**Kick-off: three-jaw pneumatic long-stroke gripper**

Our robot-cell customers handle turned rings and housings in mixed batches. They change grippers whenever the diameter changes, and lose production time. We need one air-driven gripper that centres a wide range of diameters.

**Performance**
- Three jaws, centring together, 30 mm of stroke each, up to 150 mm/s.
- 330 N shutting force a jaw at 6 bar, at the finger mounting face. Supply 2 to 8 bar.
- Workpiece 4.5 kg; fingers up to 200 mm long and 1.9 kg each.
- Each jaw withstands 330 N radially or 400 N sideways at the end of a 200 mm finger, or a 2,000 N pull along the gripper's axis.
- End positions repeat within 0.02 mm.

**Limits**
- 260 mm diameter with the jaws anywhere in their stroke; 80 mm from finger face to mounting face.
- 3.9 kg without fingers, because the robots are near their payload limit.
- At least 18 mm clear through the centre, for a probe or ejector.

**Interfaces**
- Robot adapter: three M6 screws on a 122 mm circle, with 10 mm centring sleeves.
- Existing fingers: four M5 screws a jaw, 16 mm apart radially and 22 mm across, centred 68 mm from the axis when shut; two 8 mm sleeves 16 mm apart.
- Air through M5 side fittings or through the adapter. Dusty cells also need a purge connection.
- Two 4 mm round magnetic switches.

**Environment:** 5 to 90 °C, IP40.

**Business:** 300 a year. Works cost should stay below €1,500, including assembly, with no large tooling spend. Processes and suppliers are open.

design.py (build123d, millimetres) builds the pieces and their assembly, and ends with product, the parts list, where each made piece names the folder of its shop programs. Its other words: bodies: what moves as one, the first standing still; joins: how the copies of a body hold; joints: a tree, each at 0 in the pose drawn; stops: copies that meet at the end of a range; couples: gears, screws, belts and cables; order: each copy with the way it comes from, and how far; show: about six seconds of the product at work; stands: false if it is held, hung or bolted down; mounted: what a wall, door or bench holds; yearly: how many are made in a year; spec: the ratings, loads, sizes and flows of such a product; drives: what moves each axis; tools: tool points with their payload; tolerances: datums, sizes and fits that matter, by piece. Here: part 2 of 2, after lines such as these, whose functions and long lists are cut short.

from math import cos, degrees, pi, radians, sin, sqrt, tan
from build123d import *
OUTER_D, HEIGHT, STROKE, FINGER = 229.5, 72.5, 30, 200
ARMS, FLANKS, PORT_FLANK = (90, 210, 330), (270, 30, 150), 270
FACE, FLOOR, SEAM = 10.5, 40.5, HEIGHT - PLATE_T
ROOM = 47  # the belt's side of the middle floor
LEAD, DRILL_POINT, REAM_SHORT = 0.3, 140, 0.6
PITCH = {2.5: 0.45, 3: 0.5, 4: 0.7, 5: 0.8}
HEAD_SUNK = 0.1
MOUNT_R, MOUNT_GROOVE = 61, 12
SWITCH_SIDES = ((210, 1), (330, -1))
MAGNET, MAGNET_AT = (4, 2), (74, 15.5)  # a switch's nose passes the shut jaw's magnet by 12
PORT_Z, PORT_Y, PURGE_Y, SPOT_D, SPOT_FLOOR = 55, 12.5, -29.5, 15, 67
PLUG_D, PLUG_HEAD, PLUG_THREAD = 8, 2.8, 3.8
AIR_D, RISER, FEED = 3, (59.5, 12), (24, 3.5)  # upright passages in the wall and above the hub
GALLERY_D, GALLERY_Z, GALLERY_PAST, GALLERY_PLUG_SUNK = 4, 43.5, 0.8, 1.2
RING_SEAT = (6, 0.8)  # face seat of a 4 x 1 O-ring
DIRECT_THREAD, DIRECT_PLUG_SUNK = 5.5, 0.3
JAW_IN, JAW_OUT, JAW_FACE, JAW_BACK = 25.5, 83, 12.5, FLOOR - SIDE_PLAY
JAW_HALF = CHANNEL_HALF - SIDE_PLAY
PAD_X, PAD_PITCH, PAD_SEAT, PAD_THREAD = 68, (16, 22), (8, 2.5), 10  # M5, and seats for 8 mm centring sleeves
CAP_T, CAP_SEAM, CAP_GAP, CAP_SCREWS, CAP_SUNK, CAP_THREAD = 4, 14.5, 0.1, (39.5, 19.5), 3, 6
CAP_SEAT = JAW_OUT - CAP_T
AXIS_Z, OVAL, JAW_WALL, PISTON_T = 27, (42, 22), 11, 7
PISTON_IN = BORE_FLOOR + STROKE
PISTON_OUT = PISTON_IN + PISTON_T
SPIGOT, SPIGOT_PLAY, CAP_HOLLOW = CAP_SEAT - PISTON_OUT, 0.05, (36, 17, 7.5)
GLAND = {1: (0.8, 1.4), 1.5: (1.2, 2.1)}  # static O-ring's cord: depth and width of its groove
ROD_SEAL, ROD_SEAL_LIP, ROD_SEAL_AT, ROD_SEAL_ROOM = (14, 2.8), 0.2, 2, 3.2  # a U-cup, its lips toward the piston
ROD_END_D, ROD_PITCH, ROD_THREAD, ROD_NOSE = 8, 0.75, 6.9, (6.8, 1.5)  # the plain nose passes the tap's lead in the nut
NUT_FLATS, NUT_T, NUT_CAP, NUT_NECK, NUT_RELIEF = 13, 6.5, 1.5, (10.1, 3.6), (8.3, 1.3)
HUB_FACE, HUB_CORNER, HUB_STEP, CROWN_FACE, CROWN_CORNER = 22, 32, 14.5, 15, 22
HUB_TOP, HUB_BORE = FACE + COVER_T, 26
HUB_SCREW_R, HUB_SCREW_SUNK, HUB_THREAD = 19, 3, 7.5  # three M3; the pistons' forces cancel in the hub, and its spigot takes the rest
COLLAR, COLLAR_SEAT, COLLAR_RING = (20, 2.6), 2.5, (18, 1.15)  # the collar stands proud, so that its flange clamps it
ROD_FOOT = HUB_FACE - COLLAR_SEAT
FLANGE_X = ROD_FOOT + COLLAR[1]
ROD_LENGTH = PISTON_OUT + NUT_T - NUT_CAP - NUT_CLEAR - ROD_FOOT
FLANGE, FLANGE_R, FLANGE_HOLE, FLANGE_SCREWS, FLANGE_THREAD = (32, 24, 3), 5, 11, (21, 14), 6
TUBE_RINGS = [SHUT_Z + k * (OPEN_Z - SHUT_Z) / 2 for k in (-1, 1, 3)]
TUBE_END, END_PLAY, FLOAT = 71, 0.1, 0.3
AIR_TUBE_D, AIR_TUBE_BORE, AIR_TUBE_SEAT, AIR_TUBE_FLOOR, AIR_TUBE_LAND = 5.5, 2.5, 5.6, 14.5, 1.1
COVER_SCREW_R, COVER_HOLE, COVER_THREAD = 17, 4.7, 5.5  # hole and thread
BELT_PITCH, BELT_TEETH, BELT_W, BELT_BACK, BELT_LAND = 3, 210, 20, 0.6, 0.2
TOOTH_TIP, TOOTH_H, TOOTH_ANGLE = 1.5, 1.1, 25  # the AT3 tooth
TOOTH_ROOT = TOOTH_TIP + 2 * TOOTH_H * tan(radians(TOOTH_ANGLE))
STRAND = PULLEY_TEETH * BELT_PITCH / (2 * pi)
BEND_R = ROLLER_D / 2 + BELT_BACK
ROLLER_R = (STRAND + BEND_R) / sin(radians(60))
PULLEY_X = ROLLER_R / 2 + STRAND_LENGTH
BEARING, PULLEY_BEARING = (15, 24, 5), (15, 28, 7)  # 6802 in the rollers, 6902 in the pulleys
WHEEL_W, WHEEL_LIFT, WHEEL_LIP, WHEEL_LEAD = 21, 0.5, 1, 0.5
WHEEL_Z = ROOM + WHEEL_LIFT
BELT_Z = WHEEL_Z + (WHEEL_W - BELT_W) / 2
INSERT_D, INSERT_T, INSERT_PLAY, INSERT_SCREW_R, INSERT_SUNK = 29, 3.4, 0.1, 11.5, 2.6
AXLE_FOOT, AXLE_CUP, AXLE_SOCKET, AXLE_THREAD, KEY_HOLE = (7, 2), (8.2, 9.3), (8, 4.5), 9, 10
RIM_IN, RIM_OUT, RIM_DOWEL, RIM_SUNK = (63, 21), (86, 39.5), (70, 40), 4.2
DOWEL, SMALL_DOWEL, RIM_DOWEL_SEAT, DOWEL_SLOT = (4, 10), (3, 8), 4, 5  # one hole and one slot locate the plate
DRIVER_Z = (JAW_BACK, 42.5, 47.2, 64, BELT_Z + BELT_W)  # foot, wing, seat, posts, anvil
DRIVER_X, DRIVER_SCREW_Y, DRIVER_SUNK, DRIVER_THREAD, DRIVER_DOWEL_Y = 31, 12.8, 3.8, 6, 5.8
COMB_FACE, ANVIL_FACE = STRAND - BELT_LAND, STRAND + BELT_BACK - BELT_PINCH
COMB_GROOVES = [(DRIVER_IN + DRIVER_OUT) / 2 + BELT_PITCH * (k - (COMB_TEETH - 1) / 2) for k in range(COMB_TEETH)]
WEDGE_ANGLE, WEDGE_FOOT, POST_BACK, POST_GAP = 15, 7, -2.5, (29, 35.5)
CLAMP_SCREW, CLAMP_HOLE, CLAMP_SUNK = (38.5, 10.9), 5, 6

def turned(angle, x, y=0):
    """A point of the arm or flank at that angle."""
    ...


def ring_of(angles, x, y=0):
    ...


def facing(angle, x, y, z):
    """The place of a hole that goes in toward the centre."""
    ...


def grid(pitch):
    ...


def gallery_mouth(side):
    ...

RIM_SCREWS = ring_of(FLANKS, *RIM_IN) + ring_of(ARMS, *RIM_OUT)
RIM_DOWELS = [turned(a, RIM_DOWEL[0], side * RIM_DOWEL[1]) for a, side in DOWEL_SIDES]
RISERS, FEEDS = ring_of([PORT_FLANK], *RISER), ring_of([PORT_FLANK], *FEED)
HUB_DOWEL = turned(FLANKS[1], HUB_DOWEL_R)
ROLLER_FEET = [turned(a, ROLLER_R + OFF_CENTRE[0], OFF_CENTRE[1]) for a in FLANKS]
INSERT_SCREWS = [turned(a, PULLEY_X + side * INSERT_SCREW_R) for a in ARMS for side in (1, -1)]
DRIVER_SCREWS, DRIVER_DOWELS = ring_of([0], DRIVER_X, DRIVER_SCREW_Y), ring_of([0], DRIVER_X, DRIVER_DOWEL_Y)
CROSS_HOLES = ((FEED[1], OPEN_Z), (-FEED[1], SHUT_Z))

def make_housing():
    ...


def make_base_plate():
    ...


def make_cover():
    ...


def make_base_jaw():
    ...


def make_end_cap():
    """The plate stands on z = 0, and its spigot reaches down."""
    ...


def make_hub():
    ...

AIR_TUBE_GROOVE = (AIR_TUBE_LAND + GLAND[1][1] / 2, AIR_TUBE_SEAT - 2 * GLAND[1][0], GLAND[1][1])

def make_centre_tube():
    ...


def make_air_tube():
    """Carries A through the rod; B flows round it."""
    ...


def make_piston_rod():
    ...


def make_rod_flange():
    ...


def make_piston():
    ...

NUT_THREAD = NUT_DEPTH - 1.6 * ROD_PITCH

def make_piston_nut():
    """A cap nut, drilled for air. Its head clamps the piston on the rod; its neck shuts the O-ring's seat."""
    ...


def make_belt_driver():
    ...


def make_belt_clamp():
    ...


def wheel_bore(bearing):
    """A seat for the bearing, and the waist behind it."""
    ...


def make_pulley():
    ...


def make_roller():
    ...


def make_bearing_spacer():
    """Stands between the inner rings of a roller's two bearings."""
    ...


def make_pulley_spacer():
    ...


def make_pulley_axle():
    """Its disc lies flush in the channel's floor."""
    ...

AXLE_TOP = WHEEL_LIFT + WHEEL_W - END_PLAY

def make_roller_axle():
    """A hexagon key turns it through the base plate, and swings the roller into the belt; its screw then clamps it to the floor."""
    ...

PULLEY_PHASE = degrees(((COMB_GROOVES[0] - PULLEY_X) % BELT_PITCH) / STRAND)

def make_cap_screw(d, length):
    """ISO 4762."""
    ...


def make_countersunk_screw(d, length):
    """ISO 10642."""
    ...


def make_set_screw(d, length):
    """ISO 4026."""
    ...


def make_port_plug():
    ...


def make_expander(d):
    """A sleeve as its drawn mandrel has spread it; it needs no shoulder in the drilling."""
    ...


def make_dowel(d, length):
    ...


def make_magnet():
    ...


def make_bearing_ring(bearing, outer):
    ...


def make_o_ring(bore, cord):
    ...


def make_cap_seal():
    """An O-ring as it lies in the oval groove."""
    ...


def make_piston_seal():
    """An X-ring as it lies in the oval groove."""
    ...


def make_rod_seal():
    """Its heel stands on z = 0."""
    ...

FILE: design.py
def belt_line(out):
    """The star that lies that far outside the belt's pitch line."""
    with BuildSketch() as shape:
        with BuildLine():
            for a in ARMS:
                start, end = ROLLER_R / 2, PULLEY_X
                half = STRAND + out
                Line(turned(a, start, -half), turned(a, end, -half))
                ThreePointArc(turned(a, end, -half), turned(a, end + half), turned(a, end, half))
                Line(turned(a, end, half), turned(a, start, half))
                RadiusArc(turned(a, start, half), turned(a + 120, start, -half), BEND_R - out)
        make_face()
    return shape.sketch


def make_belt():
    root, tip, height = TOOTH_ROOT, TOOTH_TIP, TOOTH_H
    line = belt_line(0).wire()
    first = line.param_at_point(Vector(*turned(ARMS[0], COMB_GROOVES[0], STRAND)))
    inside = 1 if (line % first).dot(Vector(*turned(ARMS[0], -1))) > 0 else -1
    spots = [(first + k / BELT_TEETH) % 1 for k in range(BELT_TEETH)]
    with BuildPart() as belt:
        with BuildSketch():
            add(belt_line(BELT_BACK))
            add(belt_line(-BELT_LAND), mode=Mode.SUBTRACT)
            with Locations(*[Plane(line @ t, x_dir=(line % t) * inside, z_dir=(0, 0, 1)).location for t in spots]):
                Polygon((-root / 2, 0), (root / 2, 0), (root / 2, BELT_LAND), (tip / 2, BELT_LAND + height), (-tip / 2, BELT_LAND + height), (-root / 2, BELT_LAND), align=None)
        extrude(amount=BELT_W)
    return belt.part


if __name__ == "__main__":
    def at(points, z):
        return [Pos(x, y, z) for x, y in points]

    def on_rods(x, points=((0, 0),)):
        return [facing(a, x, y, AXIS_Z + z) for a in ARMS for y, z in points]

    def on_arms(points, z):
        return [Rot(0, 0, a) * place for a in ARMS for place in at(points, z)]

    flip = Rot(180, 0, 0)
    jaw, cap, rod, flange, air_tube, piston, nut = make_base_jaw(), make_end_cap(), make_piston_rod(), make_rod_flange(), make_air_tube(), make_piston(), make_piston_nut()
    driver, clamp, pulley, roller, pulley_axle, roller_axle = make_belt_driver(), make_belt_clamp(), make_pulley(), make_roller(), make_pulley_axle(), make_roller_axle()
    inner_ring, outer_ring, spacer = make_bearing_ring(BEARING, False), make_bearing_ring(BEARING, True), make_bearing_spacer()
    pulley_inner_ring, pulley_outer_ring, pulley_spacer = make_bearing_ring(PULLEY_BEARING, False), make_bearing_ring(PULLEY_BEARING, True), make_pulley_spacer()
    screws = {size: make_cap_screw(*size) for size in ((2.5, 4), (3, 6), (3, 10), (4, 8), (4, 16), (4, 20))}
    sunk = {size: make_countersunk_screw(*size) for size in ((3, 6), (3, 8))}
    rings = {size: make_o_ring(*size) for size in ((4, 1), (5, 1), (8, 1.5), (15, 1.5), (23.5, 1.5))}
    piston_seal, cap_seal, rod_seal = make_piston_seal(), make_cap_seal(), make_rod_seal()
    plug, direct_plug, magnet = make_port_plug(), make_set_screw(4, 4), make_magnet()
    gallery_plug, hub_plug, dowel, small_dowel = make_expander(GALLERY_D), make_expander(AIR_D), make_dowel(*DOWEL), make_dowel(*SMALL_DOWEL)
    pulleys, rollers = ring_of(ARMS, PULLEY_X), ring_of(FLANKS, ROLLER_R)
    bearings = [Pos(x, y, WHEEL_Z + z) for x, y in rollers for z in (0, WHEEL_W - BEARING[2])]
    pulley_bearings = [Pos(x, y, WHEEL_Z + z) for x, y in pulleys for z in (0, WHEEL_W - PULLEY_BEARING[2])]
    ports = [facing(PORT_FLANK, SPOT_FLOOR, y, PORT_Z) for y in (PORT_Y, -PORT_Y)]
    air_tubes = on_rods(AIR_TUBE_FLOOR + FLOAT)
    assembly = Compound(children=[
        make_housing(),  # Housing-1
        Pos(0, 0, SEAM) * make_base_plate(),  # Base plate-1
        Pos(0, 0, FACE) * make_cover(),  # Cover-1
        make_hub(),  # Hub-1
        Pos(0, 0, HUB_TOP + END_PLAY) * make_centre_tube(),  # Centre tube-1
        *[Rot(0, 0, a) * jaw for a in ARMS],  # Base jaw
        *[place * cap for place in on_rods(CAP_SEAT)],  # End cap
        *[place * rod for place in on_rods(ROD_FOOT)],  # Piston rod
        *[place * flange for place in on_rods(FLANGE_X)],  # Rod flange
        *[place * air_tube for place in air_tubes],  # Air tube
        *[place * piston for place in on_rods(PISTON_IN)],  # Piston
        *[place * nut for place in on_rods(PISTON_OUT)],  # Piston nut
        *[Rot(0, 0, a) * driver for a in ARMS],  # Belt driver
        *[place * clamp for place in on_arms([(0, 0)], BELT_Z)],  # Belt clamp
        *[place * pulley_axle for place in on_arms([(PULLEY_X, 0)], FLOOR)],  # Pulley axle
        *[place * Rot(0, 0, 90 - PULLEY_PHASE) * pulley for place in on_arms([(PULLEY_X, 0)], WHEEL_Z)],  # Pulley
        *[Rot(0, 0, a) * Pos(ROLLER_R, 0, ROOM) * roller_axle for a in FLANKS],  # Roller axle
        *[place * roller for place in at(rollers, WHEEL_Z)],  # Roller
        Pos(0, 0, BELT_Z) * make_belt(),  # Toothed belt-1
        *[place * spacer for place in at(rollers, WHEEL_Z + BEARING[2])],  # Bearing spacer
        *[place * inner_ring for place in bearings],  # Bearing inner ring
        *[place * outer_ring for place in bearings],  # Bearing outer ring
        *[place * pulley_spacer for place in at(pulleys, WHEEL_Z + PULLEY_BEARING[2])],  # Pulley spacer
        *[place * pulley_inner_ring for place in pulley_bearings],  # Pulley bearing inner ring
        *[place * pulley_outer_ring for place in pulley_bearings],  # Pulley bearing outer ring
        *[place * piston_seal for place in on_rods(PISTON_IN + PISTON_T / 2)],  # Piston seal
        *[place * cap_seal for place in on_rods(CAP_SEAT - SPIGOT / 2)],  # Cap seal
        *[place * rod_seal for place in on_rods(JAW_IN + ROD_SEAL_AT)],  # Rod seal
        *[place * rings[8, 1.5] for place in on_rods(PISTON_OUT - NUT_NECK[1] - GLAND[1.5][1] / 2)],  # Piston O-ring
        *[place * rings[15, 1.5] for place in on_rods(ROD_FOOT - COLLAR_RING[1] / 2)],  # Collar O-ring
        *[place * Pos(0, 0, AIR_TUBE_GROOVE[0]) * rings[4, 1] for place in air_tubes],  # Air tube O-ring
        *[Pos(0, 0, z) * rings[23.5, 1.5] for z in TUBE_RINGS],  # Centre tube O-ring
        *[place * rings[4, 1] for place in at(FEEDS, FLOOR - RING_SEAT[1] / 2) + at(RISERS, SEAM - RING_SEAT[1] / 2)],  # Passage O-ring
        *[place * Pos(0, 0, GLAND[1][0] / 2) * rings[5, 1] for place in ports],  # Plug O-ring
        *[place * plug for place in ports],  # Port plug
        *[place * direct_plug for place in at(RISERS, HEIGHT - DIRECT_PLUG_SUNK)],  # Direct plug
        facing(PORT_FLANK, SPOT_FLOOR - 0.8, PURGE_Y, PORT_Z) * make_set_screw(5, 4),  # Purge screw-1
        *[gallery_mouth(side) * Pos(0, 0, -GALLERY_PLUG_SUNK) * gallery_plug for side in (1, -1)],  # Gallery plug
        *[facing(PORT_FLANK, HUB_CORNER - LEAD, y, z) * hub_plug for y, z in CROSS_HOLES],  # Hub plug
        *[Rot(0, 0, a) * facing(side * 90, JAW_HALF - MAGNET[1] - 0.1, -side * MAGNET_AT[0], MAGNET_AT[1]) * magnet for a, side in SWITCH_SIDES],  # Magnet
        *[place * dowel for place in at(RIM_DOWELS, SEAM + RIM_DOWEL_SEAT - DOWEL[1])],  # Rim dowel
        Pos(*HUB_DOWEL, FLOOR - SMALL_DOWEL[1] / 2) * small_dowel,  # Hub dowel-1
        *[place * dowel for place in on_arms(DRIVER_DOWELS, JAW_BACK - DOWEL[1] / 2)],  # Driver dowel
        *[place * screws[4, 16] for place in at(RIM_SCREWS, HEIGHT - RIM_SUNK)],  # Rim screw
        *[place * screws[3, 10] for place in at(ring_of(FLANKS, HUB_SCREW_R), ROOM - HUB_SCREW_SUNK)],  # Hub screw
        *[place * screws[4, 20] for place in at(ROLLER_FEET, ROOM + AXLE_TOP - AXLE_CUP[1])],  # Axle screw
        *[place * screws[4, 8] for place in on_arms(DRIVER_SCREWS, DRIVER_Z[2] - DRIVER_SUNK)],  # Driver screw
        *[place * screws[4, 20] for place in on_arms([CLAMP_SCREW], DRIVER_Z[4] - CLAMP_SUNK)],  # Clamp screw
        *[place * screws[3, 6] for place in on_rods(JAW_OUT - CAP_SUNK, grid(CAP_SCREWS))],  # End cap screw
        *[place * sunk[3, 8] for place in on_rods(FLANGE_X + FLANGE[2] - HEAD_SUNK, grid(FLANGE_SCREWS))],  # Flange screw
        *[place * flip * sunk[3, 6] for place in at(ring_of(FLANKS, COVER_SCREW_R), FACE + HEAD_SUNK)],  # Cover screw
        *[place * flip * screws[2.5, 4] for place in at(INSERT_SCREWS, FLOOR + INSERT_SUNK)],  # Disc screw
    ])


def copies(name, *numbers):
    return [f"{name}-{n}" for n in numbers]


def each(name, count):
    return copies(name, *range(1, count + 1))


def share(name, arm, count=1):
    """The copies of a piece that belong to arm 1, 2 or 3."""
    return copies(name, *range(count * (arm - 1) + 1, count * arm + 1))


def way(angle, sign=1):
    return [*turned(angle, sign), 0]


def put(names, side, travel):
    return {"put": names, "from": side, "travel": travel}


def sealed(name, first, *rings):
    """A piece with its rings in their grooves."""
    return {"group": name, "steps": [{"put": [first]}, *[{"put": [ring], "in_place": "opened"} for ring in rings]]}


def wheel(piece, bearing, spacer, n):
    """A wheel with its two bearings pressed in."""
    name = f"{piece.lower()} {n}"
    seats = [put([f"{bearing} inner ring-{k}", f"{bearing} outer ring-{k}"], side, 10) for k, side in ((2 * n - 1, DOWN), (2 * n, UP))]
    return [{"group": name, "steps": [{"put": [f"{piece}-{n}"]}, seats[0], put([f"{spacer}-{n}"], UP, 20), seats[1]]}, put([f"@{name}"], UP, 30)]


def rod_steps(n, a):
    rod = [{"put": [f"Piston rod-{n}"]}, put([f"Air tube-{n}"], way(a, -1), 55), {"put": [f"Air tube O-ring-{n}"], "in_place": "opened"}]
    return [put([f"Collar O-ring-{n}"], way(a), 8), {"group": f"rod {n}", "steps": rod}, put([f"@rod {n}"], way(a), 12),
            put([f"Rod flange-{n}"], way(a), 62), put(share("Flange screw", n, 4), way(a), 12)]


def jaw_steps(n, a):
    jaw = sealed(f"jaw {n}", f"Base jaw-{n}", f"Rod seal-{n}")
    jaw["steps"] += [put([f"Magnet-{k}"], way(a + 90, side), 6) for k, (arm, side) in enumerate(SWITCH_SIDES, 1) if arm == a]
    return [jaw, put([f"@jaw {n}"], way(a), 100),
            sealed(f"piston {n}", f"Piston-{n}", f"Piston seal-{n}"), put([f"@piston {n}"], way(a), 50),
            put([f"Piston O-ring-{n}"], way(a), 45), put([f"Piston nut-{n}"], way(a), 45),
            sealed(f"cap {n}", f"End cap-{n}", f"Cap seal-{n}"), put([f"@cap {n}"], way(a), 45), put(share("End cap screw", n, 4), way(a), 40)]


def made(folder, material, finish, **more):
    return {"folder": folder, "material": material, "finish": finish, **more}


def o_ring(size):
    return {"bought": f"ORING {size}", "material": "rubber NBR", "finish": "black rubber"}


def thread(male, d, pitch, start, end):
    return [{"male": male, "d": d, "pitch": pitch, "from": [0, 0, start], "to": [0, 0, end]}]


def bearing_seats(bearing):
    """The outer rings turn under a standing load, so the band of each seat lies about its drawn size and keeps the grip."""
    (seat, depth), _ = wheel_bore(bearing)
    return {"features": [{"at": [seat / 2, 0, z], "size": "JS7"} for z in (depth / 2, WHEEL_W - depth / 2)]}


UP, DOWN = [0, 0, 1], [0, 0, -1]
NUMBERED = list(enumerate(ARMS, 1))
BELT_PULL = 1180  # N, with one jaw blocked in opening at 8 bar
ALLOY, ALUMINIUM, FREE_STEEL = "aluminium 7075-T6", "aluminium 6061-T6", "free-cutting steel 11SMnPb30"
HARD_COAT, BLUE_BLACK = "#b3a184 anodised aluminium", "#2a333e blackened steel"

# Bearings are sealed (2RS) and have C3 play, for their tight seats in aluminium.
# All ports are shut as delivered: take out the two side plugs for hoses, or the two direct plugs
# where the adapter feeds the M4 ports through its own O-rings.
# No electrics: the two magnetic switches (24 V) and the 5/2 valve are accessories. Supply: air at 2 to 8 bar.
# A: mounting face or side port, riser, gallery, hub, ring channel, air tube, room under the cap; it opens the jaws.
# B: the same way to its own ring channel, then round the air tube and out of the rod into the jaw; it shuts them.
product = {
    "name": "Three-jaw pneumatic long-stroke gripper",
    "yearly": 300,
    "pieces": {
        "Housing": made("housing", ALLOY, HARD_COAT),
        "Base plate": made("base_plate", ALLOY, "#968b7d anodised aluminium"),
        "Cover": made("cover", ALUMINIUM, "#4b525e paint"),
        "Hub": made("hub", ALUMINIUM, "anodised aluminium"),
        "Centre tube": made("centre_tube", ALUMINIUM, "#16181b anodised aluminium"),
        "Base jaw": made("base_jaw", "case-hardening steel 16MnCr5", BLUE_BLACK),
        "End cap": made("end_cap", ALLOY, HARD_COAT),
        "Piston rod": made("piston_rod", "stainless steel 303", "stainless steel", threads=thread(True, ROD_END_D, ROD_PITCH, ROD_LENGTH - ROD_NOSE[1], ROD_LENGTH - ROD_THREAD)),
        "Rod flange": made("rod_flange", "stainless steel 304", "stainless steel"),
        "Air tube": made("air_tube", "brass C360", "brass"),
        "Piston": made("piston", ALLOY, "anodised aluminium"),
        "Piston nut": made("piston_nut", FREE_STEEL, BLUE_BLACK, threads=thread(False, ROD_END_D, ROD_PITCH, NUT_RELIEF[1] - NUT_NECK[1], NUT_THREAD - NUT_NECK[1])),
        "Belt driver": made("belt_driver", ALLOY, "anodised aluminium"),
        "Belt clamp": made("belt_clamp", ALLOY, "anodised aluminium"),
        "Pulley axle": made("pulley_axle", ALLOY, HARD_COAT),
        "Pulley": made("pulley", ALUMINIUM, "aluminium"),
        "Roller axle": made("roller_axle", FREE_STEEL, BLUE_BLACK),
        "Roller": made("roller", ALUMINIUM, "aluminium"),
        "Bearing spacer": made("bearing_spacer", ALUMINIUM, "aluminium"),
        "Pulley spacer": made("pulley_spacer", ALUMINIUM, "aluminium"),
        "Toothed belt": {"bought": "timing belt 20 AT3/630, high-load polyurethane with steel cords, heat-resistant compound for 90 C", "material": "TPU", "finish": "#d8c8b0 rubber", "grams": 33},
        "Bearing inner ring": {"bought": "BEARING 6802"},
        "Bearing outer ring": {"bought": "BEARING 6802"},
        "Pulley bearing inner ring": {"bought": "BEARING 6902"},
        "Pulley bearing outer ring": {"bought": "BEARING 6902"},
        "Piston seal": {"bought": "X-ring seal 29.82 x 2.62 NBR 70", "material": "rubber NBR", "finish": "black rubber", "grams": 0.7},
        "Cap seal": {"bought": "O-ring 31 x 1.5 NBR 70", "material": "rubber NBR", "finish": "black rubber", "grams": 0.2},
        "Rod seal": {"bought": "pneumatic U-cup rod seal 10 x 14 x 2.8 NBR", "material": "rubber NBR", "finish": "black rubber", "grams": 0.2},
        "Piston O-ring": o_ring("8x1.5"),
        "Collar O-ring": o_ring("15x1.5"),
        "Air tube O-ring": o_ring("4x1"),
        "Centre tube O-ring": o_ring("23.5x1.5"),
        "Passage O-ring": o_ring("4x1"),
        "Plug O-ring": o_ring("5x1"),
        "Port plug": {"bought": "screw plug M5 with hexagon socket", "material": "steel", "finish": "zinc steel", "grams": 1.5, "threads": thread(True, 5, PITCH[5], 0, -PLUG_THREAD)},
        "Direct plug": {"bought": "ISO4026 M4x4", "finish": "stainless steel"},  # with a coat of thread sealant
        "Purge screw": {"bought": "ISO4026 M5x4", "finish": "stainless steel"},
        "Gallery plug": {"bought": "pull-mandrel expander plug 4 mm", "material": "stainless steel", "finish": "dark grey steel", "grams": 0.3},
        "Hub plug": {"bought": "pull-mandrel expander plug 3 mm", "material": "stainless steel", "finish": "dark grey steel", "grams": 0.15},
        "Magnet": {"bought": "MAGNET 4x2"},  # neodymium N35H, good to 120 C
        "Rim dowel": {"bought": "ISO2338 4x10"},
        "Hub dowel": {"bought": "ISO2338 3x8"},
        "Driver dowel": {"bought": "ISO2338 4x10"},
        "Rim screw": {"bought": "ISO4762 M4x16"},
        "Hub screw": {"bought": "ISO4762 M3x10"},
        "Axle screw": {"bought": "ISO4762 M4x20"},
        "Driver screw": {"bought": "ISO4762 M4x8"},
        "Clamp screw": {"bought": "ISO4762 M4x20"},
        "End cap screw": {"bought": "ISO4762 M3x6", "finish": "zinc steel"},  # class 10.9: they carry the shut stop
        "Flange screw": {"bought": "ISO10642 M3x8"},
        "Cover screw": {"bought": "ISO10642 M3x6", "finish": "stainless steel"},
        "Disc screw": {"bought": "ISO4762 M2.5x4", "finish": "stainless steel"},
    },
    "bodies": {
        "frame": ["Housing-1"],
        **{f"jaw {n}": [*(f"{name}-{n}" for name in ("Base jaw", "End cap", "Cap seal", "Rod seal", "Belt driver", "Belt clamp", "Clamp screw")),
                        *share("End cap screw", n, 4), *share("Driver screw", n, 2), *share("Driver dowel", n, 2),
                        *(f"Magnet-{k}" for k, (arm, _) in enumerate(SWITCH_SIDES, 1) if arm == a)] for n, a in NUMBERED},
        **{f"pulley {n}": [f"Pulley-{n}", *share("Pulley bearing outer ring", n, 2)] for n, _ in NUMBERED},
        **{f"roller {n}": [f"Roller-{n}", *share("Bearing outer ring", n, 2)] for n, _ in NUMBERED},
    },
    "joins": [
        *[[ring, f"Pulley-{n}", "press"] for n, _ in NUMBERED for ring in share("Pulley bearing outer ring", n, 2)],
        *[[ring, f"Roller-{n}", "press"] for n, _ in NUMBERED for ring in share("Bearing outer ring", n, 2)],
        *[[plug, "Housing-1", "press"] for plug in each("Gallery plug", 2) + each("Rim dowel", 2) + ["Hub dowel-1"]],
        *[[plug, "Hub-1", "press"] for plug in each("Hub plug", 2)],
        *[[pin, f"Belt driver-{n}", "press"] for n, _ in NUMBERED for pin in share("Driver dowel", n, 2)],
        *[[f"Air tube-{n}", f"Piston rod-{n}", "glue"] for n, _ in NUMBERED],  # anaerobic compound: it only seals, as the tube is trapped endwise
        ["Magnet-1", "Base jaw-2", "glue"], ["Magnet-2", "Base jaw-3", "glue"],
    ],
    "joints": [
        *[{"name": f"jaw {n}", "type": "slide", "on": "frame", "moves": f"jaw {n}", "at": [*turned(a, PAD_X), AXIS_Z], "axis": way(a), "range": [0, STROKE]} for n, a in NUMBERED],
        *[{"name": f"pulley {n}", "type": "hinge", "on": "frame", "moves": f"pulley {n}", "at": [*turned(a, PULLEY_X), BELT_Z], "axis": UP} for n, a in NUMBERED],
        *[{"name": f"roller {n}", "type": "hinge", "on": "frame", "moves": f"roller {n}", "at": [*turned(a, ROLLER_R), BELT_Z], "axis": UP} for n, a in enumerate(FLANKS, 1)],
    ],
    "stops": [stop for n, _ in NUMBERED for stop in ({"joint": f"jaw {n}", "at": 0, "between": [f"End cap-{n}", f"Piston-{n}"]},
                                                     {"joint": f"jaw {n}", "at": STROKE, "between": [f"Base jaw-{n}", f"Piston-{n}"]})],
    # It carries only the imbalance: some 150 N in centring. With one jaw blocked it is 800 N in shutting at 6 bar, and at most 1,180 N,
    # in opening at 8 bar. The cords are allowed 1,270 N, and back rollers of 30 mm. A clamp holds 1,320 N: 720 by nine teeth (40 N a cm
    # of width each) and 600 by friction on the anvil. A pulley then takes 2,360 N on 4,500 N of static rating, a roller 1,180 on 2,500.
    "couples": [
        *[{"follows": f"jaw {n}", "drive": "jaw 1", "ratio": 1, "between": [f"Belt clamp-{n}", "Belt clamp-1"], "belt": "Toothed belt-1"} for n in (2, 3)],
        {"follows": "pulley 1", "drive": "jaw 1", "ratio": -degrees(1 / STRAND), "between": ["Pulley-1", "Belt clamp-1"], "belt": "Toothed belt-1"},
        *[{"follows": f"pulley {n}", "drive": "pulley 1", "between": [f"Pulley-{n}", "Pulley-1"], "belt": "Toothed belt-1"} for n in (2, 3)],
        *[{"follows": f"roller {n}", "drive": "pulley 1", "between": [f"Roller-{n}", "Pulley-1"], "belt": "Toothed belt-1", "crossed": True} for n, _ in NUMBERED],
    ],
    # Shutting force at the pad after seal and guide friction, at 6 and at 8 bar
    "drives": [{"joint": f"jaw {n}", "by": [f"Piston-{n}", f"Base jaw-{n}"], "rated": 330, "peak": 440, "speed": 150} for n, _ in NUMBERED],
    "tools": [{"on": f"Base jaw-{n}", "at": [*turned(a, PAD_X), 0], "payload_kg": 1.5 + 1.9} for n, a in NUMBERED],  # a third of the workpiece, and the heaviest finger
    "order": [
        {"put": ["Housing-1"]},
        *[put([f"Gallery plug-{k}"], list(gallery_mouth(side).z_axis.direction), 10) for k, side in ((1, 1), (2, -1))],
        put(["Hub dowel-1"], DOWN, 40), put(each("Pulley axle", 3), DOWN, 65), put(each("Disc screw", 6), DOWN, 40),
        {"group": "hub", "steps": [{"put": ["Hub-1"]}, put(each("Hub plug", 2), way(PORT_FLANK), 8), put(each("Passage O-ring", 2), UP, 8),
                                   *[step for n, a in NUMBERED for step in rod_steps(n, a)]]},
        put(["@hub"], DOWN, 40), put(each("Hub screw", 3), UP, 35),
        sealed("centre tube", "Centre tube-1", *each("Centre tube O-ring", 3)), put(["@centre tube"], UP, 60),
        *[step for n, a in NUMBERED for step in jaw_steps(n, a)],
        *[step for n, _ in NUMBERED for step in ({"group": f"driver {n}", "steps": [{"put": [f"Belt driver-{n}"]}, put(share("Driver dowel", n, 2), DOWN, 8)]}, put([f"@driver {n}"], UP, 35))],
        put(each("Driver screw", 6), UP, 35),
        put(each("Roller axle", 3), UP, 25), put(each("Axle screw", 3), UP, 30),  # screws snug, rollers swung out
        *[step for n, _ in NUMBERED for step in wheel("Pulley", "Pulley bearing", "Pulley spacer", n) + wheel("Roller", "Bearing", "Bearing spacer", n)],
        put(["Toothed belt-1"], UP, 25),
        *[put([f"Belt clamp-{n}"], [*turned(a, 0, -sin(radians(WEDGE_ANGLE))), cos(radians(WEDGE_ANGLE))], 25) for n, a in NUMBERED], put(each("Clamp screw", 3), UP, 30),
        put(each("Rim dowel", 2) + copies("Passage O-ring", 3, 4), UP, 12),
        put(["Base plate-1"], UP, 15), put(each("Rim screw", 12), UP, 20), put(each("Direct plug", 2), UP, 10),
        # The belt is set last, through the base plate, with the jaws shut by air on a gauge in the bore. Each roller sets the span between
        # two jaws, so the three give centre and tension: turn each axle until its slack is out and 10 degrees on (200 N), and tighten its screw.
        put(["Cover-1"], DOWN, 15), put(each("Cover screw", 3), DOWN, 15),
        *[step for k in (1, 2) for step in (sealed(f"plug {k}", f"Port plug-{k}", f"Plug O-ring-{k}"), put([f"@plug {k}"], way(PORT_FLANK), 20))],
        put(["Purge screw-1"], way(PORT_FLANK), 20),
    ],
    "show": [{"move": {"jaw 1": STROKE}, "seconds": 1.2}, {"move": {"jaw 1": 12}, "seconds": 1}, {"move": {"jaw 1": 12}, "seconds": 0.8},
             {"move": {"jaw 1": STROKE}, "seconds": 1}, {"move": {"jaw 1": 0}, "seconds": 1.5}],
    "tolerances": {"Pulley": bearing_seats(PULLEY_BEARING), "Roller": bearing_seats(BEARING)},
    "stands": False,
    "mounted": ["Base plate-1"],
    "spec": {
        "size": [None, None, HEIGHT], "grams": 3900, "ip": 40, "celsius": [5, 90],
        "mates": [["Housing-1", "M5"], ["Base plate-1", f"PCD {2 * MOUNT_R}"], ["Base jaw-1", "M5"]],
        "work": [{"drive": "jaw 1", "by": "fluid", "out": "jaw 2", "travel": STROKE, "newtons": 330, "rated": 445}],
        "loads": [{"in": "Base jaw-1", "bar": 8},
                  {"on": "Base jaw-1", "newtons": 2000, "way": DOWN, "at": [*turned(ARMS[0], PAD_X), 0]},
                  {"on": "Base jaw-2", "newtons": 330, "way": way(ARMS[1]), "at": [*turned(ARMS[1], PAD_X), -FINGER]},
                  {"on": "Base jaw-3", "newtons": 400, "way": way(ARMS[2] + 90), "at": [*turned(ARMS[2], PAD_X), -FINGER]},
                  {"on": "Belt clamp-1", "newtons": BELT_PULL, "way": way(ARMS[0]), "at": [*turned(ARMS[0], COMB_GROOVES[4], COMB_FACE), BELT_Z + BELT_W / 2]},
                  {"on": "Pulley-1", "newtons": 2 * BELT_PULL, "way": way(ARMS[0], -1), "at": [*turned(ARMS[0], PULLEY_X + COMB_FACE), BELT_Z + BELT_W / 2]}],
        "flows": [{"of": "air", "bar": 8, "bore": 2, "in": [*riser, SEAM + 1], "out": [*turned(a, x, OVAL[0] / 3), AXIS_Z]}
                  for riser, x in zip(RISERS, (PISTON_OUT + NUT_T / 2, PISTON_IN - STROKE / 2)) for a in ARMS],
    },
}
